Subject: companion robot for the dashboard

Hello,

We run a voice assistant for drivers, and people forget it because it lives in a phone. We want to give it a body: a small companion robot for a dashboard or desk, with a head that turns to whoever speaks, and nods. It should hear which side a voice comes from, answer aloud, see faces, respond to a touch on the head, and show the front seats that it is listening even while it looks away.

To keep out of the driver's view it must stay under 100 mm high and 120 mm across, and under 250 g. People look down on it from about 25 degrees. From straight ahead the head turns half a turn each way at 90 degrees a second, and nods 15 degrees up and 5 down at 60. No works or wires may show at any of these angles.

The face is drawn for a round display that we already buy: picture 53.3 mm, module 56.2 mm across and 2.3 mm thick, with a ledge 20 mm wide reaching 31.4 mm below its centre. Power is USB-C, 5 V, from a 2.4 A car adapter. Unplugged, it should talk for 1.8 hours. It stands loose on our gel mat, which stops it sliding, and must not tip when the car brakes at 0.7 g. It works from -20 to 60 °C.

People will handle it. The head must survive a twist of 1 N m, a push of 30 N backwards on the upper rim of the face, and 100 N leaning on top. A workshop must be able to change the battery.

We expect 30,000 a year and can pay 45 euros each, electronics included. The maker is a plastics moulder with a small electronics line. Its moulds take two side slides at most, and assembly is by hand.

Regards

## Design

**What the dashboard fixes**

The display sets the face, and the height limit sets nearly everything else. The camera has to sit beside the 53.3 mm picture. I put it 31 mm above the face centre, and that leads to a cover glass of 69.6 mm. A ball of 39 mm radius, cut flat 15.5 mm from its centre, has a rim of √(39² − 15.5²) = 35.8 mm radius, which just surrounds the glass. The face leans back 25 degrees to meet the eye.

Three hand loads size the structure: 1 N m about the upright axis, 30 N at the rim, and 100 N from above. The motors' own loads are far smaller.

**Sinking the ball into the base**

A ball standing on top of the base would reach 20.2 + 0.6 + 78 = 98.8 mm. That uses up the height, lifts the centre of mass and shows the neck. I sink the ball about 10 mm into a round seat with a 0.6 mm gap, and the robot is 88.5 mm high. The neck passes through an opening under the ball, whose front corners rise to 21.2 mm at the highest nod, 1 mm above the base. Past the side of the ball, an eye 25 degrees up also sees √(39.6² − 39²) × sin 25° = 2.9 mm down into the gap. So a ring carries the seat up to 24.4 mm. As it flares out over the light strip, the shell's mould couldn't release it, so it is a PC-ABS piece of its own, glued on.

The base is 104 mm across. Its feet stand 26.5 mm fore and aft of the middle. With about half of the 210 g at the ball's centre and half some 12 mm up, the centre of mass is near 31 mm. The head's own centre can lie some 5 mm off the axis, or 2.5 mm for the whole, so it tips at 24/31 = 0.77 g. A steel ballast of 35 g on the floor is part of that; without it the figure is about 0.66 g, under the 0.7 asked for.

The listening light is an arc of 160 degrees in the front of the base, so it doesn't turn away with the head.

**Turning the head with 7 mm underneath**

Between the floor and the lowest point of the ball there are 7.2 mm. A 15 mm stepper with a flat gearbox is 9.5 mm high, so it can't stand on the axis, which the harness needs anyway. It goes into the outer ring, where the roof is higher, and drives a flat gear: 15 teeth on 75, module 0.5, 150:1 with its 30:1 gearbox.

I assume 0.4 mN m at the rotor. Then 0.4 × 30 × 0.7 × 5 × 0.9 gives 37.8 mN m at the head, which I rate at 37. Even the whole 210 g at the ball's radius, brought to 90 degrees a second in 0.1 s, needs only 5 mN m. The rotor then runs at 37.5 turns a second.

A DC motor with an encoder would also do, but 45 euros argues for counted steps. A magnet on the gear and a sensor on the base board give the start point. A slip clutch in the gearbox yields to a hand.

**Half a turn each way, without a slip ring**

A slip ring would allow endless turning, but it would have to pass twelve circuits, some carrying heavy battery current, in a height and at a price that we don't have. A plain harness suits the half turn asked for. One fixed stop can't allow more than a full turn in all, so a loose tab between two blocks is pushed along by a lug on the gear, and the head stops at 186 degrees each way.

**A neck that doesn't rock**

A plain sleeve is cheaper than bearings. With 0.1 mm of play over 10 mm, though, the top of the head, 65 mm higher, would rattle by 0.65 mm. I use two flanged thin-section bearings of 10 × 15 × 4 mm, 6.2 mm between centres, preloaded by a wave washer with an estimated 9 N. The 30 N push tilts this pair with about 1.9 N m, or some 300 N on each bearing.

The yoke's hollow stem runs in them and carries the harness. It is moulded in PA6-GF30 for stiffness.

**Nodding from inside the ball**

A pushrod from the base would need the room that the harness takes in the stem. So the second motor rides in the head and walks along a toothed sector on the yoke: 15 teeth on a 60-tooth circle, 120:1 in all, about 30 mN m. I estimate up to 5 mN m of imbalance and under 4 for acceleration. Motor and pinion are the same as below, which makes one part number at 60,000 a year and serves the price. At that number a metal injection moulded steel pinion with a broached bore pays.

The head swings on two 2 mm steel pins in acetal bushes. Their worst load is the 30 N push: with the head on its upper stop, a lever of 35 mm against 4.6 puts about 120 N on each pin, 2.3 mm from the yoke. 276 N mm / 0.785 mm³ = 350 MPa is too much for soft stainless steel, so the pins are cold-drawn. Moulded stops lie at 6.5 degrees down and 17 up, and the nod homes on the lower one.

**The cell and its wires**

A cell in the base would lower the centre of mass and save wires in the neck. But it is 9 mm thick and would stand from the floor at 3.3 mm to 12.3, through the level of the base board at 7.8. It goes behind the head frame. The price is four of the twelve harness wires, which share nearly 3 A when the cell is almost empty.

The base board holds the inlet, charger and 5 V converter; the main board, behind the screen, holds radio, camera supplies and amplifier. The left microphone has a 5-way plug and the right a 6-way, so they can't be crossed and send the head the wrong way. Screen and camera cables cross no joint.

**Moulds with two slides**

Shells and frame are PC-ABS, which stands a hot dashboard and moulds to a good skin. At 30,000 a year injection moulding is the only process near the price. Two slides per mould shape the pieces: in the front shell one slide makes both the touch dimple and a microphone hole. Where bores must line up (bearings, yoke pins, frame bushes) they are moulded undersize and reamed in a jig. The 24 screws come in three sizes and go straight into moulded holes.

**Building it and getting back in**

Screen, camera, microphones and touch key are plugged in while the main board lies open. The frame follows, with yoke, motor and cell; then the rear cap with speaker and antenna, whose leads are long enough to plug with the cap held off. The seat's ring is glued on after the light strip. The head drops into the seat, its harness threaded through the bearings, and two screws from below hold it to the gear. Tab, base board, motor and bottom close the base, and the pads cover the case screws.

To change the cell, the workshop reverses this until the head lifts out, then prises off the cap at its two lower snaps. The cell sits on pull-release tape.

**Check against the brief**

- Hearing the side of a voice, speech, seeing faces and touch: to be tested in a car. Light towards the front seats: met in direction, as its 160 degrees stay with the base; its brightness in sunlight is to be tested.
- Height: met, 88.5 mm at most over the nod, of 100. Width: met, 104 mm of 120. Mass: met on an estimate of 210 g, of 250.
- Swivel and nod ranges: met, as the stops lie at 186 degrees each way, 17 up and 6.5 down. Speeds: to be tested, as the rotor torque is assumed. A voice just past the rear stop costs nearly a full turn back, up to 4 s.
- Nothing shows: met from 25 degrees. Without its ring the seat would end 42 degrees from straight down. The neck opening reaches 41 at the lowest nod, where its edge could be made out in the 0.6 mm gap, and 43 at the highest, where its two front corners would show as dark notches about 1 mm high. The ring's edge lies at 51 degrees. It stands 24.4 − 21.2 = 3.2 mm above those corners, and 3.2 / 6.9 = sin 28°, so it hides them from an eye up to 28 degrees above the level; from steeper, the opening's edge can still be made out. When the head looks down, the ring covers 1.3 mm of the face's lower rim, nearly 8 mm short of the picture. Above 5.4 degrees of upward nod it begins to cover the loudspeaker's grille, and at 15 the lower half, so speech has to be tested there as well.
- Display and lean: met. The module has 0.25 mm of room all round, the tape's 53.6 mm opening clears the picture, and the face leans 25 degrees.
- Supply: not shown yet. 1.5 A at 5 V through converter and diode takes about 1.9 A, plus 0.3 A of charging: 2.2 A of 2.4. These currents are estimates, so the peak must be measured; if it is higher, charging has to pause.
- Talk time: to be tested. 0.8 Ah × 3.7 V × 0.88 / 1.4 W = 1.86 h, with nothing spare for an ageing cell. One that has lost 4% falls short, so the draw must come down, unless you tell us that 1.8 hours is for a new cell.
- Tipping: 0.77 g by estimate, to be tested on the mat.
- -20 to 60 °C: to be tested. The cell may run over that range, but charges only from 0 to 45 °C; please say whether that will do.
- 1 N m twist: to be tested warm. The gear's socket sees about 40 MPa. Acetal yields at some 65 when cool but little over 40 at 60 °C, so the socket must become deeper than its 1.7 mm.
- 30 N push: to be tested. The nod stops press at about 14 MPa, but the pins' 350 MPa and the bearings' 300 N must be held against the suppliers' ratings.
- 100 N on top: to be tested. I estimate 37 MPa at the upper corner of the frame's left cheek, under the short-time yield of about 50 but over the 21 that PC-ABS bears for long. A lasting load should stay under 57 N. You set no such limit, so this stays open: the 2.3 mm cheek must be thickened at that corner, and worked out again for 60 °C. A glass-filled frame would be stronger, but a thin plate with so many windows would warp more.
- Battery change: met, though it is a long job.
- 45 euros: not costed. The parts list must be priced before moulds are ordered. Shared motors and pinions, counted steps, no slip ring and two-slide moulds serve it.

design.py (build123d, millimetres) builds the pieces and their assembly, and ends with product, the parts list, where each made piece names the folder of its shop programs. Its other words: bodies: what moves as one, the first standing still; joins: how the copies of a body hold; joints: a tree, each at 0 in the pose drawn; holds_by: the pair that keeps a setting, or hand, or load; stops: copies that meet at the end of a range; couples: gears, screws, belts and cables; followers: pushed along until they touch; cables: drawn only; order: each copy with the way it comes from, and how far; show: about six seconds of the product at work; pushed: stays until it is moved on; in_place: wound, tied or threaded where it sits; yearly: how many are made in a year; spec: the ratings, loads, sizes and flows of such a product; drives: what moves each axis. Part 1 of 2:

FILE: design.py
"""Ball-head dashboard companion robot: a base with the swivel drive, a yoke, and a nodding head with screen, camera and sound."""
from functools import cache
from math import acos, atan, cos, degrees, pi, radians, sin, sqrt, tan

from build123d import *


# Mouldings and screws
WALL = 1.8
DRAFT, CORE_DRAFT = 1, 0.6
SEAM_GAP = 0.2
BIG_SCREW, BIG_PILOT, BIG_CLEAR, BIG_BOSS = (2, 8), 1.6, 2.3, 4.2
SMALL_SCREW, SMALL_PILOT, SMALL_CLEAR, SMALL_BOSS = (1.7, 6), 1.35, 2, 3.7
TINY_SCREW, TINY_PILOT, TINY_CLEAR, TINY_BOSS = (1.4, 4), 1.1, 1.7, 3.2
BOARD_T = 1

# Base; angles run from +x, so that the front is at 270
BASE_R, SEAM_Z, TOP_Z, BOTTOM_Z = 52, 10.4, 20.2, 1.5
CROWN_R, SHOULDER_R, FLANK_H = 22, 42, 5
FLOOR_Z = BOTTOM_Z + WALL
RIM_WALL, LIP_T, LIP_H, LIP_PLAY, LIP_START, LIP_ARC = 2.2, 0.9, 1.1, 0.15, 116, 308
FOOT_R, FOOT_ANGLES, FOOT_D, FOOT_FLARE = 37.5, (45, 135, 225, 315), 9.2, 14
PAD_D, PAD_T, PAD_PROUD = 7.5, 1, 0.5
WELL_D, WELL_Z, WELL_TOP, WELL_BOSS = 4.3, 5.8, 7.3, 6.6
GUIDE_R, GUIDE_W, GUIDE_ARC, GUIDE_PLAY = 30.6, 1.4, 160, 0.1
GUIDE_SEAT_Z, GUIDE_FOOT_Z, BRIDGE_T, BRIDGE_Z, LED_COUNT = 17.8, 10.6, 1.1, 14, 6
PORT_Y, PORT_WALL = 47.2, 1.2  # flat for the socket and the switch
USB_X, USB_OPENING = -5.5, (9.5, 3.8)  # for a USB Type-C receptacle, 8.94 x 3.26
SWITCH_X, SWITCH_TRAVEL, SWITCH_SLOT = 6.5, 1.5, (3.6, 1.8)

# Ball and seat
BALL_R, BALL_Z, BALL_GAP, LEAN = 39, 49.5, 0.6, 25
ROOM_R = BALL_R - WALL
SEAT_R, SEAT_WALL, SEAT_BOTTOM_Z = BALL_R + BALL_GAP, 1.6, 9.8
SEAT_RING_R, SEAT_RING_T, SEAT_RING_Z = 29, 1.2, (19.5, 24.4)  # its foot's radius, its wall, its bottom and top
SWIVEL_RANGE = (-180, 180)
NOD_RANGE = (-5, 15)

# Gearing: 15 teeth on 75 for the swivel, 15 on a sector of 60 for the nod
MODULE, PRESSURE_ANGLE, SHIFT, BACKLASH = 0.5, 20, 0.2, 0.12
PINION_TEETH, GEAR_TEETH, SECTOR_TEETH, SECTOR_COUNT = 15, 75, 60, 7
PINION_W, PINION_Z, MESH_PLAY = 3.8, 0.3, 0.1
SWIVEL_CENTRES = MODULE * (PINION_TEETH + GEAR_TEETH) / 2 + MESH_PLAY
NOD_CENTRES = MODULE * (PINION_TEETH + SECTOR_TEETH) / 2 + MESH_PLAY

# Geared stepper, about its output shaft
CAN_X, CAN_D, CAN_H, GEARBOX_T, GEARBOX_D, GEARBOX_NOSE_D = 12.5, 15, 6.5, 3, 16, 9
LUGS, LUG_D, LUG_WEB = ((-6.5, 2.7), (19.5, -7.5)), 5.8, 1.1
SPIGOT_H, SPIGOT_PLAY, LUG_SLOT = 0.6, 0.08, 0.4  # the screw bosses enter recesses in the lugs, of which the far one is a slot
SHAFT_D, SHAFT_FLAT, SHAFT_L, SHAFT_PLAY, TERMINAL = 3, 2.5, 4.3, 0.06, (20.9, 0, 4.5)

# Swivel
BEARING_BORE, BEARING_D, BEARING_W, BEARING_FLANGE, BEARING_SPAN = 10, 15, 4, (16.5, 0.8), 6.2  # two F6700
INNER_RING_D, OUTER_RING_BORE, HOUSING_D, FLANGE_ROOM_D, SEAT_PRESS, STEM_PLAY, STEM_FLAT = 11.6, 13.4, 19.6, 17, 0.06, 0.03, 0.1
WAVE_BORE, WAVE_D, WAVE_T, WAVE_FREE_H, WAVE_FITTED_H, WAVES = 10.2, 12.6, 0.15, 1.1, 0.7, 3  # presses with 9 N
GEAR_Z, GEAR_W, GEAR_WEB, GEAR_RIM_R = 8.1, 3.3, 1.2, 16.7
COLLAR_D, COLLAR_Z, HUB_D, HUB_TOP_Z, HUB_RECESS_D, HUB_FLOOR_Z, HUB_SCREW_X = 12.4, 6.7, 13.2, 13, 10.2, 9.8, 3.3
STEM_Z, HORN_GAP, LEG_W, LEG_Y, LEG_PLAY = 11.3, 0.3, 4, 0.3, 0.05  # the legs stand off centre, so that the gear fits one way
BEARING_Z = HUB_TOP_Z + WAVE_FITTED_H
SHOULDER_Z = BEARING_Z + BEARING_SPAN + BEARING_W
CABLE_WAY = (3.2, 7.6, 1)  # passes a JST SH plug, 2.8 x 5, with its wires folded
SWIVEL_MOTOR_ANGLE, SWIVEL_MOTOR_SKEW, SWIVEL_MOTOR_Z = 187, 68, 7.7
STOP_LUG_R, STOP_LUG_ARC, STOP_LUG_Z, SWIVEL_OVERRUN = (12.6, 17.5), 24, 6.4, 6
MAGNET_R, MAGNET_D, MAGNET_H, PIP_W, PIP_H = 14.9, 3, 2, 1.6, 0.5
TAB_ANGLE, TAB_ARC, TAB_RING_R, TAB_Z, TAB_T, TAB_PLAY = 132, 30, (6.6, 9.5), 6.15, 1.5, 0.25
TAB_WALL_T, STOP_R, STOP_ARC, TAB_SEAT_ANGLES = 1.25, (10.15, 12.2), 35, (60, 140, 220, 300)
TAB_SWING = (STOP_LUG_ARC + TAB_ARC) / 2 + SWIVEL_OVERRUN
HOME_ANGLE = TAB_ANGLE + 180
HARNESS_WAYS, HARNESS_D, HARNESS_ANGLE, HARNESS_Z = 12, 2.5, 111, 4.7
FORK_R, FORK_W, FORK_Z, FORK_GRIP = 20.6, 6.5, 5.2, 0.2
BALLAST_R, BALLAST_START, BALLAST_ARC, BALLAST_Z, BALLAST_T = (18.2, 32.6), 218, 240, 3.8, 3
STUD_R, STUD_ANGLES, STUD_D, STUD_HEAD = 25.5, (236, 330, 78), 3, (4.6, 0.6)

# Base board
BASE_BOARD_Z, BASE_BOARD_R, BASE_BOARD_START, BASE_BOARD_END, BASE_BOARD_Y = 7.8, (20.2, 47.4), 195, 125, 45.7
BASE_BOARD_SCREW_R, BASE_BOARD_SCREW_ANGLES, BOSS_PASS_D = 42.5, (62, 116, 240, 335), 5.6
MOTOR_BAY, HARNESS_BAY = (27.6, 216), (31.5, 98)  # radius and end of the cut-outs

# Head, about the ball's centre: x to the right, y up the face, z out of the face
FACE_Z, GLASS_D, GLASS_T, GLASS_PLAY, GLASS_SUNK = 15.5, 69.6, 1, 0.2, 0.1
TAPE_D, TAPE_BORE, TAPE_T, DECK_T = 69.4, 53.6, 0.5, 1.6
GLASS_Z = FACE_Z - GLASS_SUNK - GLASS_T
DECK_Z = GLASS_Z - TAPE_T - DECK_T
PICTURE_D, SCREEN_D, SCREEN_T, SCREEN_LEDGE, SCREEN_PLAY = 53.3, 56.2, 2.3, (20, 31.4), 0.25
CAMERA_Y, CAMERA_WINDOW_D = 31, 3.4
CAMERA_W, CAMERA_H, CAMERA_NOSE_D, CAMERA_NOSE_H, CAMERA_SEAT_D = 6, 2.6, 3.2, 2.2, 5.3
CAMERA_Z = DECK_Z - 0.4
DIMPLE_ANGLE, DIMPLE_Z, DIMPLE_D, DIMPLE_STEP, DIMPLE_DEPTH = 34, 7, 10.4, 0.25, 0.6
ELECTRODE_R, ELECTRODE_D = 36.6, 8
MIC_Y, MIC_Z, MIC_HOLE_D = -18.1, 11, 1.2
BOOT_R, BOOT_W, BOOT_Z, MIC_SIZE, MIC_BOARD_Z = 31.5, 6.4, 6.4, (1.8, 4.2, 4), 9.6
MIC_ANGLES, MIC_PORT_Z, MIC_PORT_D, BOOT_STRETCH = (-30.5, 210.5), 10.7, 1.5, 1.07
BOOT_GRIP, BEAD_D, BEAD_SQUEEZE = 0.15, 3.1, 0.45
HEAD_LIP_R, HEAD_LIP_H = (36.5, 37.5), 2
SNAP_ANGLES, SNAP_R, SNAP_T, SNAP_W, SNAP_ROOT, SNAP_TOP, SNAP_ROOM_R = (72, 108, 237, 303), 35.2, 1, 8.6, -2.8, 6.6, 37
BARB_W, UPPER_BARB, LOWER_BARB = 3.4, (0.6, 0.15), (0.5, 0.35)  # how far each reaches into its loop, and how far its back falls
BARBS = {angle: UPPER_BARB if angle < 180 else LOWER_BARB for angle in SNAP_ANGLES}
SNAP_WINDOW, SNAP_ARC = BARB_W + 0.5, degrees(SNAP_W / SNAP_R)
NECK_W, NECK_Y, NECK_CORNER, NECK_DRAFT = 25, -16.8, 8, 3

# Head frame, yoke and nod drive
FRAME_R, FRAME_Z, FRAME_T, FRAME_SCREW_R, FRAME_SCREW_ANGLES = 35, 3.8, 1.6, 32.2, (20, 160, 226, 314)
FRAME_TOP = FRAME_Z + FRAME_T
FRAME_PIN_R, FRAME_PIN_ANGLES, FRAME_PIN_D = 32.5, (0, 174), 2
CHEEK_X, CHEEK_T, PIVOT_BOSS_D, PIVOT_END_X = 17.8, 2.3, 6.8, 21.3
PIN_D, PIN_L, PIN_PLAY, PIN_RIDGE_D = 2, 10, 0.2, 2.1
BUSH_D, BUSH_PRESS, BUSH_RIB_D, BUSH_FLANGE = 4, 0.02, 4.1, (5.6, 0.8)
ARM_X, ARM_T, ARM_FOOT_W, ARM_EYE_D, TRUNNION_D, END_PLAY = 13.9, 2.7, 10, 6.4, 5.4, 0.15
CROSSBAR_Z, CROSSBAR_T = SHOULDER_Z + 0.7, 3.5
BEAK_L, BEAK_W, BEAK_WINDOW = 5.3, 2.4, (6.6, 4.9)
NOD_STOP_Y, NOD_STOP_SIZE = -14.5, (2, 6)
NOD_STOPS = (NOD_RANGE[0] - 1.5, NOD_RANGE[1] + 2)
TIE_AT, TIE_W, TIE_T, TIE_LEG, TIE_EYE_W, TIE_DRAFT = (-2, -4.2, -3.6), 1.8, 0.7, (2.5, 1.8), 2.2, 3
NOD_MOTOR_ANGLE, NOD_MOTOR_SKEW, MOTOR_SEAT_Z = 8, 85, -6.5
MOTOR_SEAT_X = CHEEK_X + SPIGOT_H + 0.1  # the seat is sunk, so that the core passes its spigots
CELL_SIZE, CELL_END, CELL_AT, CELL_RIB_H = (37, 25.5, 9), (3, 6), (-1.1, 17.3), 3.6  # the pack's largest size, with the protection board at its left end
MIC_LEAD_ROOM, JACK_WINDOW, JACK_WINDOW_AT = 3.2, (8.8, 7.6, 1.5), (5.2, -1.6)
WEB_RIB, WEB_RIB_AT, CROSS_RIB_Y = (4.4, 0.95), (1.3, 4.3), -12.4  # the web's rib stands on both sides of the plate, clear of the left bush's seat and of its reamer

# Main board, seen from its parts side, so that its x is the head's -x
MAIN_BOARD_Z, MAIN_BOARD_R, MAIN_BOARD_Y = 10, 29, 26.9
EAR_R, EAR_W, EAR_SCREW_ANGLES, EAR_REST_ANGLES = 31.3, 4.6, (55, 125, 237, 300), (190, 350)
MAIN_SOCKETS = {  # x, y, turn and ways of the upright JST SH sockets
    "neck": (0, -9.5, 0, HARNESS_WAYS), "cell": (23.4, 8.1, 90, 9), "motor": (23.6, -3, 90, 4), "speaker": (-23.6, -1, 270, 2),
    "left microphone": (19.6, -13, 90, 5), "right microphone": (-19.6, -13.5, 270, 6)}  # a sixth, empty way keys the right lead
SCREEN_SOCKET, CAMERA_SOCKET = (0, -22, 0, 16), (0, 22, 180, 24)
TOUCH_SOCKET, RADIO_AT, RADIO_JACK = (-22.6, 9, 180, 2), (0, 5), (-6, -2.1)

# Loudspeaker and antenna in the rear cap
SPEAKER_D, SPEAKER_Z, SPEAKER_RIM_H, SPEAKER_H = 23, -33.2, 2.6, 4.2
GASKET_D, GASKET_BORE, GASKET_T, GASKET_SQUEEZE, SEAL_RINGS, SEAL_RING_W = 26.6, 18, 2, 0.7, (10.2, 12.1), 0.9
BOX_T, BOX_Z, BOX_SCREW_R, BOX_SCREW_ANGLES, LEAD_NOTCH = 1.4, -27.4, 16.5, (135, 315), (1.4, 0.7)
GRILLE_PITCH, GRILLE_HOLE_D = 3.4, 1.3
ANTENNA_WAY, ANTENNA_SIZE, FOIL_T = (-0.55, 0.6, -0.58), (24, 8), 0.2

UP = (Align.CENTER, Align.CENTER, Align.MIN)
DOWN = (Align.CENTER, Align.CENTER, Align.MAX)
SIDES = (Rot(0, 90, 0), Rot(0, -90, 0))


def polar(r, angle):
    return (r * cos(radians(angle)), r * sin(radians(angle)))


def ring_of(r, angles):
    return [polar(r, a) for a in angles]


def turned(*angles):
    return Locations(*[Rot(0, 0, a) for a in angles])


def ball_way(angle, z):
    """The direction from the ball's centre to a point of its skin."""
    return Vector(*polar(sqrt(BALL_R**2 - z**2), angle), z).normalized()


HEAD = Pos(0, 0, BALL_Z) * Rot(90 - LEAN, 0, 0)
DIMPLE = Plane((0, 0, 0), z_dir=ball_way(DIMPLE_ANGLE, DIMPLE_Z)).location
MAIN_BOARD = HEAD * Pos(0, 0, MAIN_BOARD_Z) * Rot(0, 180, 0)
BASE_PARTS = Pos(0, 0, BASE_BOARD_Z + BOARD_T)
SWIVEL_MOTOR = Pos(*polar(SWIVEL_CENTRES, SWIVEL_MOTOR_ANGLE), SWIVEL_MOTOR_Z) * Rot(0, 0, SWIVEL_MOTOR_ANGLE - SWIVEL_MOTOR_SKEW)
NOD_MOTOR = Rot(NOD_MOTOR_ANGLE, 0, 0) * Plane((MOTOR_SEAT_X - GEARBOX_T, 0, -NOD_CENTRES), (0, 0, -1), (-1, 0, 0)).location * Rot(0, 0, -NOD_MOTOR_SKEW)
TAB = Rot(0, 0, TAB_ANGLE) * Pos(0, 0, TAB_Z)
MAGNET = Rot(0, 0, HOME_ANGLE) * Pos(MAGNET_R, 0, GEAR_Z + GEAR_WEB)
SWIVEL_LUGS = [tuple((SWIVEL_MOTOR * Pos(*lug)).position)[:2] for lug in LUGS]
NOD_LUGS = [tuple((NOD_MOTOR * Pos(*lug)).position)[1:] for lug in LUGS]
NOD_BOSS_X = MOTOR_SEAT_X - GEARBOX_T + BIG_SCREW[1]
TIE_EYE, TIE_EYE_Z = (TIE_AT[0] - (TIE_LEG[0] + TIE_EYE_W) / 2, TIE_AT[1]), TIE_AT[2] - TIE_W / 2 - 0.1
MAIN_BOARD_SCREWS = ring_of(EAR_R, EAR_SCREW_ANGLES)
LED_ANGLES = [270 + GUIDE_ARC * ((k + 0.5) / LED_COUNT - 0.5) for k in range(LED_COUNT)]
BRIDGE_ANGLES = [(a + b) / 2 for a, b in zip(LED_ANGLES, LED_ANGLES[1:])]
USB_SOCKET, POWER_SWITCH = (USB_X, PORT_Y - 3.6, 180), (SWITCH_X, BASE_BOARD_Y - 2.3, 180)
NECK_SOCKET = (*polar(HARNESS_BAY[0] + 3.6, HARNESS_ANGLE), HARNESS_ANGLE - 90, HARNESS_WAYS)
MOTOR_SOCKET = (*polar(40, BASE_BOARD_START + 5.5), BASE_BOARD_START, 4)


# Features that many mouldings share

def post(d, tip, root, draft=DRAFT, mode=Mode.ADD):
    """A drafted round post, d across at its tip."""
    radii = (d / 2, d / 2 + abs(root - tip) * tan(radians(draft)))
    with Locations((0, 0, min(tip, root))):
        Cone(*(radii if tip < root else radii[::-1]), abs(root - tip), align=UP, mode=mode)


def rib(length, thick, tip, root, draft=DRAFT, mode=Mode.ADD):
    """A drafted rib, length by thick at its tip."""
    grow = 2 * abs(root - tip) * tan(radians(draft))
    foot = Face.make_rect(length + grow, thick + grow, Plane((0, 0, root), (1, 0, 0), (0, 0, tip - root)))
    add(Solid.extrude_taper(foot, (0, 0, tip - root), draft), mode=mode)


def disc(d, z0, z1, mode=Mode.ADD):
    with Locations((0, 0, min(z0, z1))):
        Cylinder(d / 2, abs(z1 - z0), align=UP, mode=mode)


def bore(d, z0, z1):
    disc(d, z0, z1, Mode.SUBTRACT)


def pilot(d, mouth, floor):
    """A cored hole for a thread-forming screw, d across at half its depth."""
    post(d - abs(floor - mouth) * tan(radians(CORE_DRAFT)), floor, mouth, CORE_DRAFT, Mode.SUBTRACT)


def spun(points, arc=360, start=0):
    """The solid that an outline of (radius, z) points sweeps about z."""
    outline = Face(Wire.make_polygon([(*polar(r, start), z) for r, z in points]))
    return Solid.revolve(outline, arc, Axis.Z)


def motor_boss(tip, root):
    """A screw boss whose chamfered tip locates a motor's lug; its root lies above its tip."""
    r = BIG_BOSS / 2
    add(spun([(0, tip), (r - 0.25, tip), (r, tip + 0.25), (r + (root - tip) * tan(radians(CORE_DRAFT)), root), (0, root)]))


def tooth_row(teeth, shift, count, first=0):
    """The edges of count involute teeth, anticlockwise from the one at the angle first."""
    pitch_r, alpha = MODULE * teeth / 2, radians(PRESSURE_ANGLE)
    base_r, root_r, tip_r = pitch_r * cos(alpha), pitch_r + MODULE * (shift - 1.25), pitch_r + MODULE * (shift + 1)
    thick = MODULE * (pi / 2 + 2 * shift * tan(alpha)) - BACKLASH / 2

    def half(r):
        roll = acos(min(base_r / r, 1))
        return degrees(thick / 2 / pitch_r + tan(alpha) - alpha - tan(roll) + roll)

    low_r = max(base_r, root_r)
    flank, edges = (low_r, (low_r + tip_r) / 2, tip_r), []
    for k in range(count):
        at = first + k * 360 / teeth
        for side in (-1, 1):
            edges.append(Edge.make_three_point_arc(*(polar(r, at + side * half(r)) for r in flank)))
            if low_r > root_r:
                edges.append(Edge.make_line(polar(root_r, at + side * half(low_r)), polar(low_r, at + side * half(low_r))))
            edges.append(Edge.make_line(polar(root_r, at + side * half(low_r)), polar(root_r, at + side * 180 / teeth)))
        edges.append(Edge.make_line(polar(tip_r, at - half(tip_r)), polar(tip_r, at + half(tip_r))))
    return edges


# Base

@cache
def pebble(crown_z, wall=0):
    """The upper or lower half of the base as a solid; with a wall, the room inside it."""
    way, rim_r = 1 if crown_z > SEAM_Z else -1, BASE_R - RIM_WALL * wall / WALL
    rim_z, top_z = SEAM_Z + way * SEAM_GAP / 2, crown_z - way * wall
    port_y = PORT_Y - PORT_WALL * wall / WALL
    with BuildPart() as half:
        with BuildSketch(Plane.XZ):
            with BuildLine():
                Polyline((rim_r, rim_z), (0, rim_z), (0, top_z), (CROWN_R, top_z))
                Bezier((CROWN_R, top_z), (SHOULDER_R, top_z), (rim_r - 0.1, SEAM_Z + way * (FLANK_H - wall)), (rim_r, rim_z))
            make_face()
        revolve(axis=Axis.Z)
        split(bisect_by=Plane((0, port_y, SEAM_Z), z_dir=(0, 1, way * tan(radians(DRAFT)))), keep=Keep.BOTTOM)
    return half.part


def port_openings():
    """The openings for the USB-C socket, which the seam splits, and for the switch lever, just below the seam."""
    with BuildPart() as openings:
        with BuildSketch(Plane.XZ.offset(-PORT_Y - 1)):
            with Locations((USB_X, SEAM_Z)):
                RectangleRounded(*USB_OPENING, 1.6)
            with Locations((SWITCH_X, SEAM_Z - SWITCH_SLOT[1] / 2)):
                Rectangle(*SWITCH_SLOT)
        extrude(amount=PORT_WALL + 1.4)
    return openings.part


def guide_outline(play=0):
    """The light strip; with play, its slot, which has three times that at each end."""
    half = GUIDE_ARC / 2 + degrees(2 * play / GUIDE_R)
    with BuildSketch() as outline:
        SlotArc(Edge.make_circle(GUIDE_R, start_angle=270 - half, end_angle=270 + half), GUIDE_W + 2 * play)
    return outline.sketch


@cache
def make_upper_shell(reamed=True):
    """Moulded with a smaller, drafted bore for the two bearings, which is reamed through in one pass."""
    under_skin, lip_r = TOP_Z - 1.3, BASE_R - RIM_WALL + LIP_T + LIP_PLAY
    with BuildPart() as shell:
        add(pebble(TOP_Z))
        add(pebble(TOP_Z, WALL), mode=Mode.SUBTRACT)
        rebate = [(lip_r - 2, SEAM_Z), (lip_r + 0.03, SEAM_Z), (lip_r, SEAM_Z + LIP_H + 0.2), (lip_r - 2, SEAM_Z + LIP_H + 0.2)]
        add(spun(rebate, LIP_ARC + 1, LIP_START - 0.5), mode=Mode.SUBTRACT)
        add(port_openings(), mode=Mode.SUBTRACT)
        # the dish of the seat
        with BuildPart():
            with Locations((0, 0, BALL_Z)):
                Sphere(SEAT_R + SEAT_WALL)
            disc(2 * BASE_R, SEAT_BOTTOM_Z, under_skin, Mode.INTERSECT)
        # bosses for the shell screws, the board and the motor
        with Locations(*ring_of(FOOT_R, FOOT_ANGLES)):
            post(BIG_BOSS, WELL_TOP, TOP_Z - 2, 0.6)
            pilot(BIG_PILOT, WELL_TOP, TOP_Z - 3)
        with Locations(*ring_of(BASE_BOARD_SCREW_R, BASE_BOARD_SCREW_ANGLES)):
            post(SMALL_BOSS, BASE_BOARD_Z + BOARD_T, TOP_Z - 3.4, 0.6)
            pilot(SMALL_PILOT, BASE_BOARD_Z + BOARD_T, TOP_Z - 4.4)
        for lug, floor_z in zip(SWIVEL_LUGS, (TOP_Z - 4, TOP_Z - 2)):
            with Locations(lug):
                motor_boss(SWIVEL_MOTOR_Z - SPIGOT_H, under_skin)
                pilot(BIG_PILOT, SWIVEL_MOTOR_Z - SPIGOT_H, floor_z)
        # a fork grips the harness, and keeps it below the gear's lug
        with turned(HARNESS_ANGLE), Locations((FORK_R, 0)):
            rib(1.2, FORK_W, FLOOR_Z + 0.5, under_skin, 0.5)
            rib(2, HARNESS_D - FORK_GRIP, FORK_Z + HARNESS_D / 2, FLOOR_Z, mode=Mode.SUBTRACT)
        # the slot of the light strip, and the ribs that bridge it underneath
        with turned(*BRIDGE_ANGLES), Locations((GUIDE_R - 1.5, 0)):
            rib(17, BRIDGE_T, BRIDGE_Z, under_skin, CORE_DRAFT)
        extrude(guide_outline(GUIDE_PLAY).moved(Pos(0, 0, GUIDE_SEAT_Z)), TOP_Z, (0, 0, 1), mode=Mode.SUBTRACT)
        # the rebate that centres the seat's ring
        post(2 * SEAT_RING_R + 0.1, SEAT_RING_Z[0], TOP_Z + 1, mode=Mode.SUBTRACT)
        with Locations((0, 0, BALL_Z)):
            Sphere(SEAT_R, mode=Mode.SUBTRACT)
        # bearing housing: a flange lies on each end of its bore
        low, top = BEARING_Z + BEARING_FLANGE[1], SHOULDER_Z - BEARING_FLANGE[1]
        seat_r, mouth_r = (BEARING_D - SEAT_PRESS) / 2, BEARING_D / 2 + 0.25
        low_r, high_r = (seat_r, seat_r) if reamed else (seat_r - 0.28, seat_r - 0.15)
        post(HOUSING_D, top, SEAT_BOTTOM_Z)
        post(FLANGE_ROOM_D, low, GEAR_Z, mode=Mode.SUBTRACT)
        add(spun([(0, low), (mouth_r, low), (low_r, low + mouth_r - low_r), (high_r, top - mouth_r + high_r), (mouth_r, top), (0, top)]), mode=Mode.SUBTRACT)
    return shell.part


@cache
def make_lower_shell(staked=True):
    """Moulded with straight studs, which are then heat-staked over the ballast."""
    lip_r, in_floor, ballast_top = BASE_R - RIM_WALL, FLOOR_Z - 0.5, BALLAST_Z + BALLAST_T
    with BuildPart() as shell:
        add(pebble(BOTTOM_Z))
        with Locations(*ring_of(FOOT_R, FOOT_ANGLES)):
            post(FOOT_D, PAD_PROUD, FLOOR_Z + 1.2, FOOT_FLARE)
        add(pebble(BOTTOM_Z, WALL), mode=Mode.SUBTRACT)
        lip = [(lip_r, SEAM_Z - SEAM_GAP / 2), (lip_r + LIP_T, SEAM_Z - SEAM_GAP / 2), (lip_r + LIP_T - 0.05, SEAM_Z + LIP_H), (lip_r + 0.02, SEAM_Z + LIP_H)]
        add(spun(lip, LIP_ARC, LIP_START))
        add(port_openings(), mode=Mode.SUBTRACT)
        # screw wells in the feet, under the pads
        with Locations(*ring_of(FOOT_R, FOOT_ANGLES)):
            post(WELL_BOSS, WELL_TOP, FLOOR_Z)
            post(WELL_D, WELL_Z, 0, mode=Mode.SUBTRACT)
            bore(BIG_CLEAR, WELL_Z, WELL_TOP)
            bore(PAD_D + 0.2, 0, PAD_T)
        # the stop tab's ring turns on four ribs inside a wall, and its tab swings between two blocks
        wall_r, wall_top, stop_at = TAB_RING_R[1] + TAB_PLAY, TAB_Z + TAB_T, TAB_SWING + TAB_ARC / 2
        wall = [(wall_r - 0.04, in_floor), (wall_r + TAB_WALL_T + 0.08, in_floor), (wall_r + TAB_WALL_T, wall_top), (wall_r + 0.45, wall_top), (wall_r, wall_top - 0.45)]
        block = [(STOP_R[0], in_floor), (STOP_R[1] + 0.08, in_floor), (STOP_R[1], wall_top), (STOP_R[0] + 0.05, wall_top)]
        with turned(TAB_ANGLE):
            add(spun(wall, 350 - 2 * stop_at, stop_at + 5))
            with turned(stop_at, -stop_at - STOP_ARC):
                add(spun(block, STOP_ARC))
            with turned(*TAB_SEAT_ANGLES), Locations((wall_r - 1, 0)):
                rib(3, 1, TAB_Z - 0.05, in_floor)
        # seats and studs for the ballast
        with Locations(*ring_of(STUD_R, STUD_ANGLES)):
            post(2 * STUD_D, BALLAST_Z, in_floor, 5)
            if staked:
                disc(STUD_D, BALLAST_Z, ballast_top)
                disc(STUD_HEAD[0], ballast_top, ballast_top + STUD_HEAD[1])
            else:
                disc(STUD_D, BALLAST_Z, ballast_top + STUD_HEAD[1] * (STUD_HEAD[0] / STUD_D) ** 2)
    return shell.part


@cache
def make_light_guide():
    """A comb: the strip that shows, and a leg down to each LED."""
    slim = (GUIDE_SEAT_Z - GUIDE_FOOT_Z) * tan(radians(0.6))
    inner, outer = GUIDE_R - GUIDE_W / 2, GUIDE_R + GUIDE_W / 2
    with BuildPart() as guide:
        extrude(guide_outline().moved(Pos(0, 0, GUIDE_SEAT_Z)), TOP_Z, (0, 0, 1))
        add(pebble(TOP_Z), mode=Mode.INTERSECT)
        with BuildPart():  # legs
            add(spun([(inner, GUIDE_SEAT_Z), (outer, GUIDE_SEAT_Z), (outer - slim, GUIDE_FOOT_Z), (inner + slim, GUIDE_FOOT_Z)], GUIDE_ARC, 270 - GUIDE_ARC / 2))
            with turned(270 - GUIDE_ARC / 2, *BRIDGE_ANGLES, 270 + GUIDE_ARC / 2), Locations((GUIDE_R, 0)):
                rib(6, BRIDGE_T + 0.6, GUIDE_SEAT_Z, GUIDE_FOOT_Z - 1, 28, Mode.SUBTRACT)
    return guide.part


@cache
def make_seat_ring():
    """It carries the seat up until it hides the neck's opening, and flares over the light strip."""
    with BuildPart() as ring:
        with Locations((0, 0, BALL_Z)):
            Sphere(SEAT_R + SEAT_RING_T)
        disc(2 * BASE_R, *SEAT_RING_Z, Mode.INTERSECT)
        fillet(ring.edges().sort_by(Axis.Z)[-1], 0.4)
        post(2 * SEAT_RING_R, SEAT_RING_Z[0], SEAT_RING_Z[0] + 1.5)
        with Locations((0, 0, BALL_Z)):
            Sphere(SEAT_R, mode=Mode.SUBTRACT)
    return ring.part


def sector(radii, start, arc):
    """The face between two radii, over an arc."""
    inner, outer = (Edge.make_three_point_arc(*ring_of(r, (start, start + arc / 2, start + arc))) for r in radii)
    return Face(Wire([inner, outer, Edge.make_line(inner @ 0, outer @ 0), Edge.make_line(inner @ 1, outer @ 1)]))


@cache
def make_ballast():
    with BuildPart() as ballast:
        with BuildSketch() as blank:
            add(sector(BALLAST_R, BALLAST_START, BALLAST_ARC))
            fillet(blank.vertices(), BALLAST_T)
            with Locations(*ring_of(STUD_R, STUD_ANGLES)):
                Circle(STUD_D / 2 + 0.1, mode=Mode.SUBTRACT)
        extrude(amount=BALLAST_T, dir=(0, 0, 1))
    return ballast.part


@cache
def make_base_board():
    with BuildPart() as board:
        with BuildSketch() as outline:
            add(sector(BASE_BOARD_R, BASE_BOARD_START, BASE_BOARD_END + 360 - BASE_BOARD_START))
            add(sector((1, MOTOR_BAY[0]), 180, MOTOR_BAY[1] - 180), mode=Mode.SUBTRACT)
            add(sector((1, HARNESS_BAY[0]), HARNESS_BAY[1], 180 - HARNESS_BAY[1]), mode=Mode.SUBTRACT)
            fillet(outline.vertices(), 1)
            with Locations((0, BASE_BOARD_Y)):
                Rectangle(BASE_R, 5, align=(Align.CENTER, Align.MIN), mode=Mode.SUBTRACT)
            with Locations(*ring_of(FOOT_R, FOOT_ANGLES)):
                Circle(BOSS_PASS_D / 2, mode=Mode.SUBTRACT)
            with Locations(*ring_of(BASE_BOARD_SCREW_R, BASE_BOARD_SCREW_ANGLES)):
                Circle(SMALL_CLEAR / 2, mode=Mode.SUBTRACT)
        extrude(amount=BOARD_T, dir=(0, 0, 1))
    return board.part


# Swivel

def cable_way(z0, z1):
    """The slot through the hub, widening a little from z0 to z1."""
    with BuildSketch(Plane.XY.offset(z0)) as slot:
        RectangleRounded(*CABLE_WAY)
    return Solid.extrude_taper(slot.sketch.face(), (0, 0, z1 - z0), -0.5)


@cache
def make_turntable_gear(staked=True):
    """The yoke's legs stand in a socket in its hub, and are screwed tight on its floor; the hub's rim carries the wave washer. Its lug holds the home magnet under two heat-staked pips."""
    web_top, socket_r = GEAR_Z + GEAR_WEB, (BEARING_BORE - STEM_PLAY) / 2 + LEG_PLAY
    with BuildPart() as gear:
        with BuildSketch(Plane.XY.offset(GEAR_Z)):
            make_face(tooth_row(GEAR_TEETH, -SHIFT, GEAR_TEETH, SWIVEL_MOTOR_ANGLE))
        extrude(amount=GEAR_W, dir=(0, 0, 1))
        post(2 * GEAR_RIM_R, web_top, GEAR_Z + GEAR_W, mode=Mode.SUBTRACT)
        add(spun([(0, COLLAR_Z), (COLLAR_D / 2 - 0.3, COLLAR_Z), (COLLAR_D / 2, COLLAR_Z + 0.3), (COLLAR_D / 2, GEAR_Z), (0, GEAR_Z)]))
        post(HUB_D, HUB_TOP_Z, web_top)
        post(HUB_RECESS_D, HUB_FLOOR_Z, COLLAR_Z, mode=Mode.SUBTRACT)
        with BuildPart(mode=Mode.SUBTRACT):
            with Locations((0, LEG_Y, STEM_Z)):
                Box(HUB_D, LEG_W + 2 * LEG_PLAY, HUB_TOP_Z - STEM_Z, align=UP)
            with Locations((0, LEG_Y)):
                rib(HUB_D, LEG_W + 2 * LEG_PLAY, HUB_TOP_Z - 0.3, HUB_TOP_Z, 45)
            disc(2 * socket_r, STEM_Z, HUB_TOP_Z, Mode.INTERSECT)
        add(cable_way(HUB_FLOOR_Z, HUB_TOP_Z), mode=Mode.SUBTRACT)
        with Locations((HUB_SCREW_X, 0), (-HUB_SCREW_X, 0)):
            bore(SMALL_CLEAR - 0.1, HUB_FLOOR_Z, STEM_Z)
        extrude(sector(STOP_LUG_R, HOME_ANGLE - STOP_LUG_ARC / 2, STOP_LUG_ARC).moved(Pos(0, 0, GEAR_Z)), GEAR_Z - STOP_LUG_Z, (0, 0, -1))
        pocket_r = MAGNET_D / 2 + 0.05
        with Locations(MAGNET):
            bore(2 * pocket_r, -MAGNET_H, 0)
            with turned(90, 270), Locations((pocket_r + 0.1 + PIP_W / 2, 0)):
                Box(*((PIP_W, PIP_W, PIP_H) if staked else (PIP_W / 2, PIP_W, 2 * PIP_H)), align=(Align.MAX, Align.CENTER, Align.MIN))
    return gear.part


@cache
def make_stop_tab():
    """A tab on a ring. The gear's lug pushes it to one block or the other, which lets the head turn a little over half a turn each way."""
    with BuildPart() as tab:
        with BuildSketch() as outline:
            Circle(TAB_RING_R[1])
            add(sector((TAB_RING_R[0], STOP_LUG_R[1]), -TAB_ARC / 2, TAB_ARC))
            fillet([v for v in outline.vertices() if v.X > 0 and abs(v.Y) > 0.1], 0.6)
            Circle(TAB_RING_R[0], mode=Mode.SUBTRACT)
        extrude(amount=TAB_T, dir=(0, 0, 1))
    return tab.part


def flatted(less=0):
    """The section of the motors' shaft, less so much all round."""
    with BuildSketch() as section:
        Circle(SHAFT_D / 2 - less)
        with Locations((SHAFT_FLAT - SHAFT_D / 2 - less, 0)):
            Rectangle(SHAFT_D, SHAFT_D, align=(Align.MIN, Align.CENTER), mode=Mode.SUBTRACT)
    return section.sketch


@cache
def make_pinion(bore_stock=0):
    """Moulded with stock in its bore, which is then broached."""
    with BuildPart() as pinion:
        with BuildSketch():
            make_face(tooth_row(PINION_TEETH, SHIFT, PINION_TEETH))
            add(flatted(bore_stock - SHAFT_PLAY / 2), mode=Mode.SUBTRACT)
        extrude(amount=PINION_W, dir=(0, 0, 1))
    return pinion.part


# Yoke and head frame

@cache
def make_yoke(pin_hole=PIN_D):
    """About the nod axis: a hollow stem through both bearings, which ends in two legs, a crossbar, and two arms, the right one with the sector."""
    stem_z, shoulder_z = STEM_Z - BALL_Z, SHOULDER_Z - BALL_Z
    bar_z, bar_top, stem_r = CROSSBAR_Z - BALL_Z, CROSSBAR_Z + CROSSBAR_T - BALL_Z, (BEARING_BORE - STEM_PLAY) / 2
    pitch, inner_x, trunnion_x = 360 / SECTOR_TEETH, ARM_X - ARM_T, CHEEK_X - BUSH_FLANGE[1] - END_PLAY
    first = NOD_MOTOR_ANGLE - LEAN - 4 * pitch
    root_r = MODULE * (SECTOR_TEETH / 2 - SHIFT - 1.25)
    low, high = polar(root_r, first - pitch / 2), polar(root_r, first + (SECTOR_COUNT - 0.5) * pitch)
    with BuildPart() as yoke:
        for side in (-1, 1):
            with BuildSketch(Plane.YZ.offset(side * ARM_X)):
                Circle(ARM_EYE_D / 2)
                Polygon((-ARM_FOOT_W / 2, bar_z), (ARM_FOOT_W / 2, bar_z), (ARM_FOOT_W / 2, bar_top), (ARM_EYE_D / 2, 0), (-ARM_EYE_D / 2, 0), (-ARM_FOOT_W / 2, bar_top), align=None)
                if side > 0:
                    web = Wire.make_polygon([high, (0, 0), (0, -root_r), low], close=False)
                    make_face(tooth_row(SECTOR_TEETH, -SHIFT, SECTOR_COUNT, first) + web.edges())
            extrude(amount=ARM_T + 1, dir=(-side, 0, 0))
            with Locations(Rot(0, side * 90, 0)):
                post(TRUNNION_D, trunnion_x, ARM_X)
        # just past the top of the nod, each beak lies flat on the lower end of its window in the frame
        with Locations(*[Pos(side * (inner_x - 1 + trunnion_x) / 2) * Rot(90 - LEAN - NOD_STOPS[1], 0, 0) for side in (-1, 1)]):
            Box(trunnion_x - inner_x + 1, BEAK_W, BEAK_L, align=UP)
        with Locations((0, 0, bar_z)):
            Box(2 * ARM_X, ARM_FOOT_W, CROSSBAR_T, align=UP)
        rib(2 * inner_x - 0.6, 2 * BALL_R, bar_top, ARM_EYE_D, 0.5, Mode.SUBTRACT)
        fillet([e for e in yoke.edges().filter_by(Axis.Y) if abs(e.center().Z - bar_top) < 0.01 and abs(e.center().X) < inner_x], 1.2)
        add(spun([(0, stem_z), (stem_r - 0.3, stem_z), (stem_r, stem_z + 0.5), (stem_r, shoulder_z), (INNER_RING_D / 2, shoulder_z), (INNER_RING_D / 2, bar_z + 1), (0, bar_z + 1)]))
        # two shallow flats keep the mould's parting line off the bearings
        with Locations(*[(0, side * (stem_r - STEM_FLAT + 1), shoulder_z) for side in (-1, 1)]):
            Box(BEARING_BORE, 2, SHOULDER_Z, align=DOWN, mode=Mode.SUBTRACT)
        with Locations(*[(0, LEG_Y + side * (LEG_W + BEARING_BORE) / 2, HUB_TOP_Z + HORN_GAP - BALL_Z) for side in (-1, 1)]):
            Box(HUB_D, BEARING_BORE, BEARING_W, align=DOWN, mode=Mode.SUBTRACT)
        add(cable_way(bar_top, stem_z), mode=Mode.SUBTRACT)
        with Locations((HUB_SCREW_X, 0), (-HUB_SCREW_X, 0)):
            pilot(SMALL_PILOT, stem_z, HUB_FLOOR_Z + SMALL_SCREW[1] + 0.7 - BALL_Z)
        with Locations(*SIDES):
            bore(pin_hole, inner_x - 1, CHEEK_X)
    return yoke.part


def cheek_outline(motor):
    """A cheek seen from the right: the right one lies behind the motor, the left one ends below the cell."""
    with BuildSketch() as outline:
        eye = PIVOT_BOSS_D / 2 + 1
        if motor:
            (y0, z0), (y1, z1) = NOD_LUGS
            rim = LUG_D / 2 + 0.8
            Polygon((y0 - rim - 0.6, FRAME_Z), (y0 - rim, z0 - rim), (y1 - 2 * rim, z0 - rim), (y1 + rim, z1 - rim), (y1 + rim + 0.6, FRAME_Z), align=None)
        else:
            Polygon((-eye - 3, FRAME_Z), (-eye, -eye), (eye - 0.5, -eye), (eye - 0.3, FRAME_Z), align=None)
        fillet([v for v in outline.vertices() if v.Y < 0], 3)
    return outline.sketch

@cache
def make_head_frame(bush_seat=BUSH_D):
    """Moulded with smaller seats for the bushes, which are reamed in line."""
    with BuildPart() as frame:
        with BuildSketch(Plane.XY.offset(FRAME_Z)):
            Circle(FRAME_R)
            # windows for the plugs, the microphones' leads, the antenna's plug and the yoke's beaks
            for name, (x, y, turn, ways) in MAIN_SOCKETS.items():
                lead_room = MIC_LEAD_ROOM * name.endswith("microphone")
                with Locations(Pos(-x, y) * Rot(0, 0, -turn) * Pos(0, 0.45 - lead_room / 2)):
                    RectangleRounded(ways + 3.4, 4.4 + lead_room, 1, mode=Mode.SUBTRACT)
            with Locations(JACK_WINDOW_AT):
                RectangleRounded(*JACK_WINDOW, mode=Mode.SUBTRACT)
            with Locations(*[(side * (CHEEK_X - 0.5 - BEAK_WINDOW[0] / 2), -BEAK_W / 2) for side in (-1, 1)]):
                Rectangle(*BEAK_WINDOW, align=(Align.CENTER, Align.MIN), mode=Mode.SUBTRACT)
            with Locations(*ring_of(FRAME_SCREW_R, FRAME_SCREW_ANGLES)):
                Circle(BIG_CLEAR / 2, mode=Mode.SUBTRACT)
            with Locations(*ring_of(FRAME_PIN_R, FRAME_PIN_ANGLES)):
                Circle(FRAME_PIN_D / 2 + 0.1, mode=Mode.SUBTRACT)
        extrude(amount=FRAME_T)
        # barbs for the rear cap's loops: the upper ones hook; the lower ones slope, draw the cap tight, and let it be prised off from the neck
        for angle, (reach, drop) in BARBS.items():
            with BuildSketch(Plane.XZ.rotated((0, 0, angle))):
                Polygon((FRAME_R - 0.3, FRAME_Z), (FRAME_R, FRAME_Z), (SNAP_R + reach, FRAME_TOP - drop - 0.2), (SNAP_R + reach, FRAME_TOP - drop),
                        (FRAME_R, FRAME_TOP), (FRAME_R - 0.3, FRAME_TOP), align=None)
            extrude(amount=BARB_W / 2, both=True)
        # cheeks, drafted down to the motor's seat, with the bosses for the bushes and the nod motor
        for side in (-1, 1):
            extrude(Plane.YZ.offset(side * CHEEK_X) * cheek_outline(side > 0), CHEEK_T, (side, 0, 0))
            with Locations(Rot(0, side * 90, 0)):
                post(PIVOT_BOSS_D, PIVOT_END_X, CHEEK_X + CHEEK_T)
                bore(bush_seat, CHEEK_X, PIVOT_END_X)
        rib(2 * CHEEK_X, 2 * BALL_R, FRAME_Z, MOTOR_SEAT_Z, CORE_DRAFT, Mode.SUBTRACT)
        with Locations((0, 0, MOTOR_SEAT_Z)):
            Box(2 * MOTOR_SEAT_X, 2 * BALL_R, BALL_R, align=DOWN, mode=Mode.SUBTRACT)
        with Locations(*[Pos(0, y, z) * Rot(0, 90, 0) for y, z in NOD_LUGS]):
            motor_boss(MOTOR_SEAT_X - SPIGOT_H, MOTOR_SEAT_X)
            post(BIG_BOSS, NOD_BOSS_X, CHEEK_X + CHEEK_T)
            pilot(BIG_PILOT, NOD_BOSS_X, MOTOR_SEAT_X - SPIGOT_H)
        # ribs stiffen the plate below the harness's window, and between the two plug windows beside the left cheek
        with Locations((0, CROSS_RIB_Y)):
            rib(2 * ARM_X - ARM_T, 1.1, FRAME_Z - CELL_RIB_H, FRAME_Z)
        with Locations(Pos(0, *WEB_RIB_AT) * SIDES[1]):
            rib(*WEB_RIB, FRAME_PIN_R - 1.5, CHEEK_X + 1, 0.5)
        # ribs of the cell's bay
        with Locations(*[(0, CELL_AT[1] + side * (CELL_SIZE[1] / 2 + 0.9)) for side in (-1, 1)]):
            rib(14, 1.1, FRAME_Z - CELL_RIB_H, FRAME_Z)
        # a closed eye: the harness is tied to its right leg
        with Locations(TIE_EYE):
            rib(TIE_EYE_W + 2 * TIE_LEG[0], TIE_LEG[1], TIE_EYE_Z - FRAME_T, FRAME_Z, TIE_DRAFT)
            rib(TIE_EYE_W, TIE_LEG[1] + 0.4, TIE_EYE_Z, FRAME_TOP, TIE_DRAFT, Mode.SUBTRACT)
        # just past the bottom of the nod, two ribs meet the yoke's arms
        with BuildPart():
            with Locations(*[(side * (ARM_X - ARM_T / 2), NOD_STOP_Y) for side in (-1, 1)]):
                rib(*NOD_STOP_SIZE, -5, FRAME_Z)
            arm_slope = degrees(atan((ARM_FOOT_W - ARM_EYE_D) / 2 / (BALL_Z - CROSSBAR_Z - CROSSBAR_T)))
            split(bisect_by=Plane(Rot(LEAN + NOD_STOPS[0] - arm_slope, 0, 0)).offset(ARM_EYE_D / 2))
    return frame.part


@cache
def make_pivot_bush():
    """Six ribs crush in its seat; its flange lies between the cheek and the yoke."""
    length, outer, inner = PIVOT_END_X - CHEEK_X, (BUSH_D + BUSH_PRESS) / 2, (PIN_D + PIN_PLAY) / 2
    with BuildPart() as bush:
        with BuildSketch(Plane.XZ):
            Polygon((inner, -BUSH_FLANGE[1]), (BUSH_FLANGE[0] / 2, -BUSH_FLANGE[1]), (BUSH_FLANGE[0] / 2, 0), (outer, 0),
                    (outer, length - 0.6), (outer - 0.25, length), (inner, length), align=None)
        revolve(axis=Axis.Z)
        with PolarLocations(BUSH_RIB_D / 2 - 0.4, 6, 30):
            disc(0.8, 0, length - 0.8)
    return bush.part


@cache
def make_main_board():
    with BuildPart() as board:
        with BuildSketch() as outline:
            Circle(MAIN_BOARD_R)
            Rectangle(2 * MAIN_BOARD_R + 2, 2 * MAIN_BOARD_Y, mode=Mode.INTERSECT)
            with turned(*EAR_SCREW_ANGLES, *EAR_REST_ANGLES), Locations((EAR_R - EAR_W / 2, 0)):
                SlotCenterToCenter(EAR_W, EAR_W)
            fillet([v for v in outline.vertices() if Vector(v).length < MAIN_BOARD_R + 0.01 and 1 < abs(v.Y) < MAIN_BOARD_Y - 0.01], 0.8)
            with Locations(*MAIN_BOARD_SCREWS):
                Circle(TINY_CLEAR / 2, mode=Mode.SUBTRACT)
        extrude(amount=BOARD_T)
    return board.part


# Head shells

def screen_outline(play=0):
    with BuildSketch() as outline:
        Circle(SCREEN_D / 2 + play)
        RectangleRounded(SCREEN_LEDGE[0] + 2 * play, SCREEN_LEDGE[1] + play, 1.5, align=(Align.CENTER, Align.MAX))
    return outline.sketch


@cache
def make_front_shell():
    deck_top, in_deck = DECK_Z + DECK_T, DECK_Z + 0.5
    with BuildPart() as shell:
        Sphere(BALL_R)
        disc(2 * BALL_R + 2, SEAM_GAP / 2, FACE_Z, Mode.INTERSECT)
        fillet(shell.edges().sort_by(Axis.Z)[-1], 0.4)
        with BuildPart(mode=Mode.SUBTRACT):  # the room inside, round its bosses and ribs
            Sphere(ROOM_R)
            disc(2 * BALL_R, 0, DECK_Z, Mode.INTERSECT)
            with turned(*SNAP_ANGLES):  # room for the rear cap's loops to spring
                add(spun([(SNAP_R, 0), (SNAP_ROOM_R + 0.1, 0), (SNAP_ROOM_R, SNAP_TOP + 0.4), (SNAP_R, SNAP_TOP + 0.4)], SNAP_ARC + 2, -SNAP_ARC / 2 - 1))
            with Locations(DIMPLE):  # a flat for the touch electrode
                bore(BALL_R, ELECTRODE_R, BALL_R)
            with Locations(*ring_of(FRAME_SCREW_R, FRAME_SCREW_ANGLES)):
                post(BIG_BOSS, FRAME_TOP, in_deck, 0.6, Mode.SUBTRACT)
            with turned(*FRAME_SCREW_ANGLES), Locations((FRAME_SCREW_R + 3.5, 0)):
                rib(4, 1, FRAME_TOP + 0.6, in_deck, 0.5, Mode.SUBTRACT)
            with Locations(*ring_of(FRAME_PIN_R, FRAME_PIN_ANGLES)):
                post(FRAME_PIN_D, FRAME_Z, in_deck, 0.6, Mode.SUBTRACT)
            with Locations(*[(-x, y) for x, y in ring_of(EAR_R, EAR_SCREW_ANGLES)]):  # bosses and rests under the main board's ears
                post(TINY_BOSS, MAIN_BOARD_Z, in_deck, mode=Mode.SUBTRACT)
            with Locations(*[(-x, y) for x, y in ring_of(EAR_R, EAR_REST_ANGLES)]):
                post(TINY_BOSS / 2, MAIN_BOARD_Z, in_deck, mode=Mode.SUBTRACT)
            with turned(*MIC_ANGLES):  # slots for the microphone boots
                with Locations(*[(BOOT_R + 2.5, side * (BOOT_W / 2 + 0.35)) for side in (-1, 1)]):
                    rib(7.2, 1, BOOT_Z, in_deck, 0.5, Mode.SUBTRACT)
                with Locations(*[(BOOT_R - 0.56, side * (BOOT_W / 2 - 0.3)) for side in (-1, 1)]):
                    rib(1, 2, BOOT_Z, in_deck, 0.5, Mode.SUBTRACT)
            with Locations(*[(side * (CAMERA_W / 2 + 0.7), CAMERA_Y + 2.7) for side in (-1, 1)]):  # the camera's pocket
                rib(1, 10, CAMERA_Z - CAMERA_H, in_deck, mode=Mode.SUBTRACT)
            with Locations((0, CAMERA_Y)):
                disc(CAMERA_SEAT_D, CAMERA_Z, in_deck, Mode.SUBTRACT)
        post(2 * (HEAD_LIP_R[1] + LIP_PLAY), HEAD_LIP_H, 0, mode=Mode.SUBTRACT)
        with Locations(*ring_of(FRAME_SCREW_R, FRAME_SCREW_ANGLES)):
            pilot(BIG_PILOT, FRAME_TOP, DECK_Z + 0.6)
        with Locations(*[(-x, y) for x, y in MAIN_BOARD_SCREWS]):
            pilot(TINY_PILOT, MAIN_BOARD_Z, deck_top)
        # seat of the glass, and windows for the screen and the camera
        post(GLASS_D + 2 * GLASS_PLAY, deck_top, FACE_Z + 1, mode=Mode.SUBTRACT)
        extrude(screen_outline(SCREEN_PLAY).moved(Pos(0, 0, CAMERA_Z - 1)), FACE_Z, mode=Mode.SUBTRACT)
        with Locations((0, CAMERA_Y)):
            bore(CAMERA_WINDOW_D, CAMERA_Z, FACE_Z)
        with Locations(*[Pos(0, MIC_Y, MIC_Z) * side for side in SIDES]):  # microphone holes, along the slides
            bore(MIC_HOLE_D, sqrt(ROOM_R**2 - MIC_Y**2 - MIC_Z**2) - 0.8, BALL_R)
        # the dimple is the touch key; its edge is bevelled to let the slide out
        edge_r, edge = DIMPLE_D / 2 - 0.8 * DIMPLE_STEP, sqrt(BALL_R**2 - DIMPLE_D**2 / 4) - DIMPLE_STEP
        dish_r = (edge_r**2 + DIMPLE_DEPTH**2) / (2 * DIMPLE_DEPTH)
        with BuildSketch(Plane(DIMPLE * Plane.XZ.location)):
            with BuildLine():
                Polyline((edge_r, edge), (edge_r + 1.6, edge + 2), (0, edge + 2), (0, edge - DIMPLE_DEPTH))
                RadiusArc((0, edge - DIMPLE_DEPTH), (edge_r, edge), -dish_r)
            make_face()
        revolve(axis=Axis(DIMPLE), mode=Mode.SUBTRACT)
    return shell.part


SNAP_WINDOWS = [(*polar(SNAP_R + reach / 2, angle), FRAME_TOP - drop * (SNAP_R - FRAME_R) / (SNAP_R + reach - FRAME_R)) for angle, (reach, drop) in BARBS.items()]
GRILLE = [(GRILLE_PITCH * (i + j / 2), GRILLE_PITCH * j * sqrt(3) / 2) for i in range(-2, 3) for j in range(-2, 3) if abs(i + j) <= 2]


def neck_opening():
    with BuildPart() as opening:
        with BuildSketch(Plane.XY.offset(SNAP_TOP)):
            with Locations((0, NECK_Y)):
                RectangleRounded(NECK_W, BALL_R, NECK_CORNER, align=(Align.CENTER, Align.MAX))
        extrude(amount=-BALL_R - SNAP_TOP, taper=NECK_DRAFT)
    return opening.part


@cache
def make_rear_cap():
    rim_z = -SEAM_GAP / 2
    with BuildPart() as cap:
        Sphere(BALL_R)
        disc(2 * BALL_R + 2, -BALL_R - 1, rim_z, Mode.INTERSECT)
        post(2 * HEAD_LIP_R[1] - 0.1, HEAD_LIP_H, rim_z)
        with BuildPart(mode=Mode.SUBTRACT):  # the room inside, round its bosses and ribs
            Sphere(ROOM_R)
            post(2 * HEAD_LIP_R[0] - 1.4, -BALL_R, HEAD_LIP_H + 1, mode=Mode.INTERSECT)
            with Locations(*ring_of(BOX_SCREW_R, BOX_SCREW_ANGLES)):
                post(SMALL_BOSS, BOX_Z, -BALL_R, 0.6, Mode.SUBTRACT)
            seat_z = SPEAKER_Z - GASKET_T + GASKET_SQUEEZE
            for r in SEAL_RINGS:  # they press the gasket on the speaker's rim and on its box's
                add(spun([(r - 0.1, -BALL_R), (r + SEAL_RING_W + 0.1, -BALL_R), (r + SEAL_RING_W, seat_z), (r, seat_z)]), mode=Mode.SUBTRACT)
        # four snap loops on pads, set free from the wall down to their roots
        loop = [(SNAP_R - 0.25, -13.8), (ROOM_R + 0.1, -5), (ROOM_R + 0.1, SNAP_ROOT), (SNAP_R + SNAP_T, SNAP_ROOT),
                (SNAP_R + SNAP_T - 0.1, SNAP_TOP), (SNAP_R + 0.3, SNAP_TOP), (SNAP_R, SNAP_TOP - 0.6)]
        with turned(*SNAP_ANGLES):
            with Locations((HEAD_LIP_R[1], 0, rim_z)):
                Box(6, SNAP_W + 3, SNAP_TOP, align=UP, mode=Mode.SUBTRACT)
            add(spun([(SNAP_R, SNAP_ROOT), (ROOM_R + 0.05, SNAP_ROOT), (ROOM_R + 0.1, rim_z), (SNAP_R, rim_z)], SNAP_ARC + 3, -SNAP_ARC / 2 - 1.5), mode=Mode.SUBTRACT)
            add(spun(loop, SNAP_ARC, -SNAP_ARC / 2))
        for x, y, latch_z in SNAP_WINDOWS:
            with Locations((x, y, rim_z)):
                Box(SNAP_WINDOW, 5, latch_z - rim_z, align=UP, mode=Mode.SUBTRACT)
        add(neck_opening(), mode=Mode.SUBTRACT)
        # loudspeaker grille
        with Locations(*GRILLE):
            bore(GRILLE_HOLE_D, -BALL_R - 1, -ROOM_R + 1.5)
        with Locations(*ring_of(BOX_SCREW_R, BOX_SCREW_ANGLES)):
            pilot(SMALL_PILOT, BOX_Z, WALL - sqrt(BALL_R**2 - BOX_SCREW_R**2))
    return cap.part


@cache
def make_speaker_box():
    """Its rim and the speaker press on one gasket, which shuts the room behind the speaker and closes round the lead in its notch."""
    inside_d = SPEAKER_D + 0.3
    with BuildPart() as box:
        post(inside_d + 2 * BOX_T, SPEAKER_Z, BOX_Z + BOX_T)
        with BuildSketch(Plane.XY.offset(BOX_Z)):
            SlotCenterToCenter(2 * BOX_SCREW_R, 5.4, BOX_SCREW_ANGLES[0])
        extrude(amount=BOX_T)
        post(inside_d, BOX_Z, SPEAKER_Z, mode=Mode.SUBTRACT)
        with PolarLocations(inside_d / 2 - 0.8, 6, 30):  # ribs that press the speaker on its gasket
            rib(2.6, 1, SPEAKER_Z + SPEAKER_RIM_H, BOX_Z)
        with Locations((SPEAKER_D / 2, 0, SPEAKER_Z)):
            Box(4 * BOX_T, *LEAD_NOTCH, align=UP, mode=Mode.SUBTRACT)
        with Locations(*ring_of(BOX_SCREW_R, BOX_SCREW_ANGLES)):
            bore(SMALL_CLEAR, BOX_Z, BOX_Z + BOX_T)
    return box.part


@cache
def make_speaker_gasket():
    with BuildPart() as gasket:
        with BuildSketch():
            Circle(GASKET_D / 2)
            Circle(GASKET_BORE / 2, mode=Mode.SUBTRACT)
        extrude(amount=GASKET_T)
    return gasket.part


@cache
def make_glass_tape():
    """Black adhesive foam: it bonds glass, screen and shell, frames the display area and keeps its light from the camera."""
    with BuildPart() as tape:
        with BuildSketch():
            Circle(TAPE_D / 2)
            Circle(TAPE_BORE / 2, mode=Mode.SUBTRACT)
            with Locations((0, CAMERA_Y)):
                Circle(CAMERA_WINDOW_D / 2, mode=Mode.SUBTRACT)
        extrude(amount=TAPE_T, dir=(0, 0, 1))
    return tape.part


@cache
def make_microphone_boot():
    """Drawn free: its bead is squeezed on the inside of the ball, round the sound hole, and the frame keeps it in its slot.
    The sound port starts at the floor of the pocket, where the microphone covers it."""
    port = Pos(0, 0, MIC_PORT_Z) * Rot(0, 90, 0)
    with BuildPart() as boot:
        with Locations((BOOT_R, 0, FRAME_TOP)):
            Box(10, BOOT_W, DECK_Z - FRAME_TOP, align=(Align.MIN, Align.CENTER, Align.MIN))
        Sphere(ROOM_R + BOOT_GRIP, rotation=(0, 0, 180), mode=Mode.INTERSECT)
        with Locations(port):
            disc(BEAD_D, BOOT_R, BALL_R)
        Sphere(ROOM_R + BEAD_SQUEEZE, rotation=(0, 0, 180), mode=Mode.INTERSECT)
        with Locations((BOOT_R, 0, MIC_BOARD_Z)):
            Box(MIC_SIZE[0], MIC_SIZE[1] / BOOT_STRETCH, MIC_SIZE[2] / BOOT_STRETCH, align=(Align.MIN, Align.CENTER, Align.CENTER), mode=Mode.SUBTRACT)
        with Locations(port):
            bore(MIC_PORT_D, BOOT_R + MIC_SIZE[0], BALL_R)
    return boot.part


# Bought parts

@cache
def make_cover_glass():
    with BuildPart() as glass:
        Cylinder(GLASS_D / 2, GLASS_T, align=UP)
        chamfer(glass.edges().sort_by(Axis.Z)[-1], 0.15)
    return glass.part


@cache
def make_screen():
    with BuildPart() as screen:
        disc(SCREEN_D, 0, SCREEN_T - TAPE_T)
        with BuildSketch():
            RectangleRounded(*SCREEN_LEDGE, 1.5, align=(Align.CENTER, Align.MAX))
        extrude(amount=SCREEN_T - 0.7)
        disc(PICTURE_D, 0, SCREEN_T)
    return screen.part


@cache
def make_camera():
    with BuildPart() as camera:
        Box(CAMERA_W, CAMERA_W, CAMERA_H, align=DOWN)
        disc(CAMERA_NOSE_D, 0, CAMERA_NOSE_H)
        post(1.2, CAMERA_NOSE_H - 0.4, CAMERA_NOSE_H, 55, Mode.SUBTRACT)
        with Locations((0, 0, CAMERA_NOSE_H - 1)):
            Sphere(0.8)
    return camera.part


@cache
def make_microphone():
    with BuildPart() as microphone:
        Box(*MIC_SIZE, align=(Align.MIN, Align.CENTER, Align.CENTER))
        with Locations(Pos(0, 0, MIC_PORT_Z - MIC_BOARD_Z) * Rot(0, 90, 0)):
            bore(0.6, MIC_SIZE[0] - 0.6, MIC_SIZE[0])
    return microphone.part
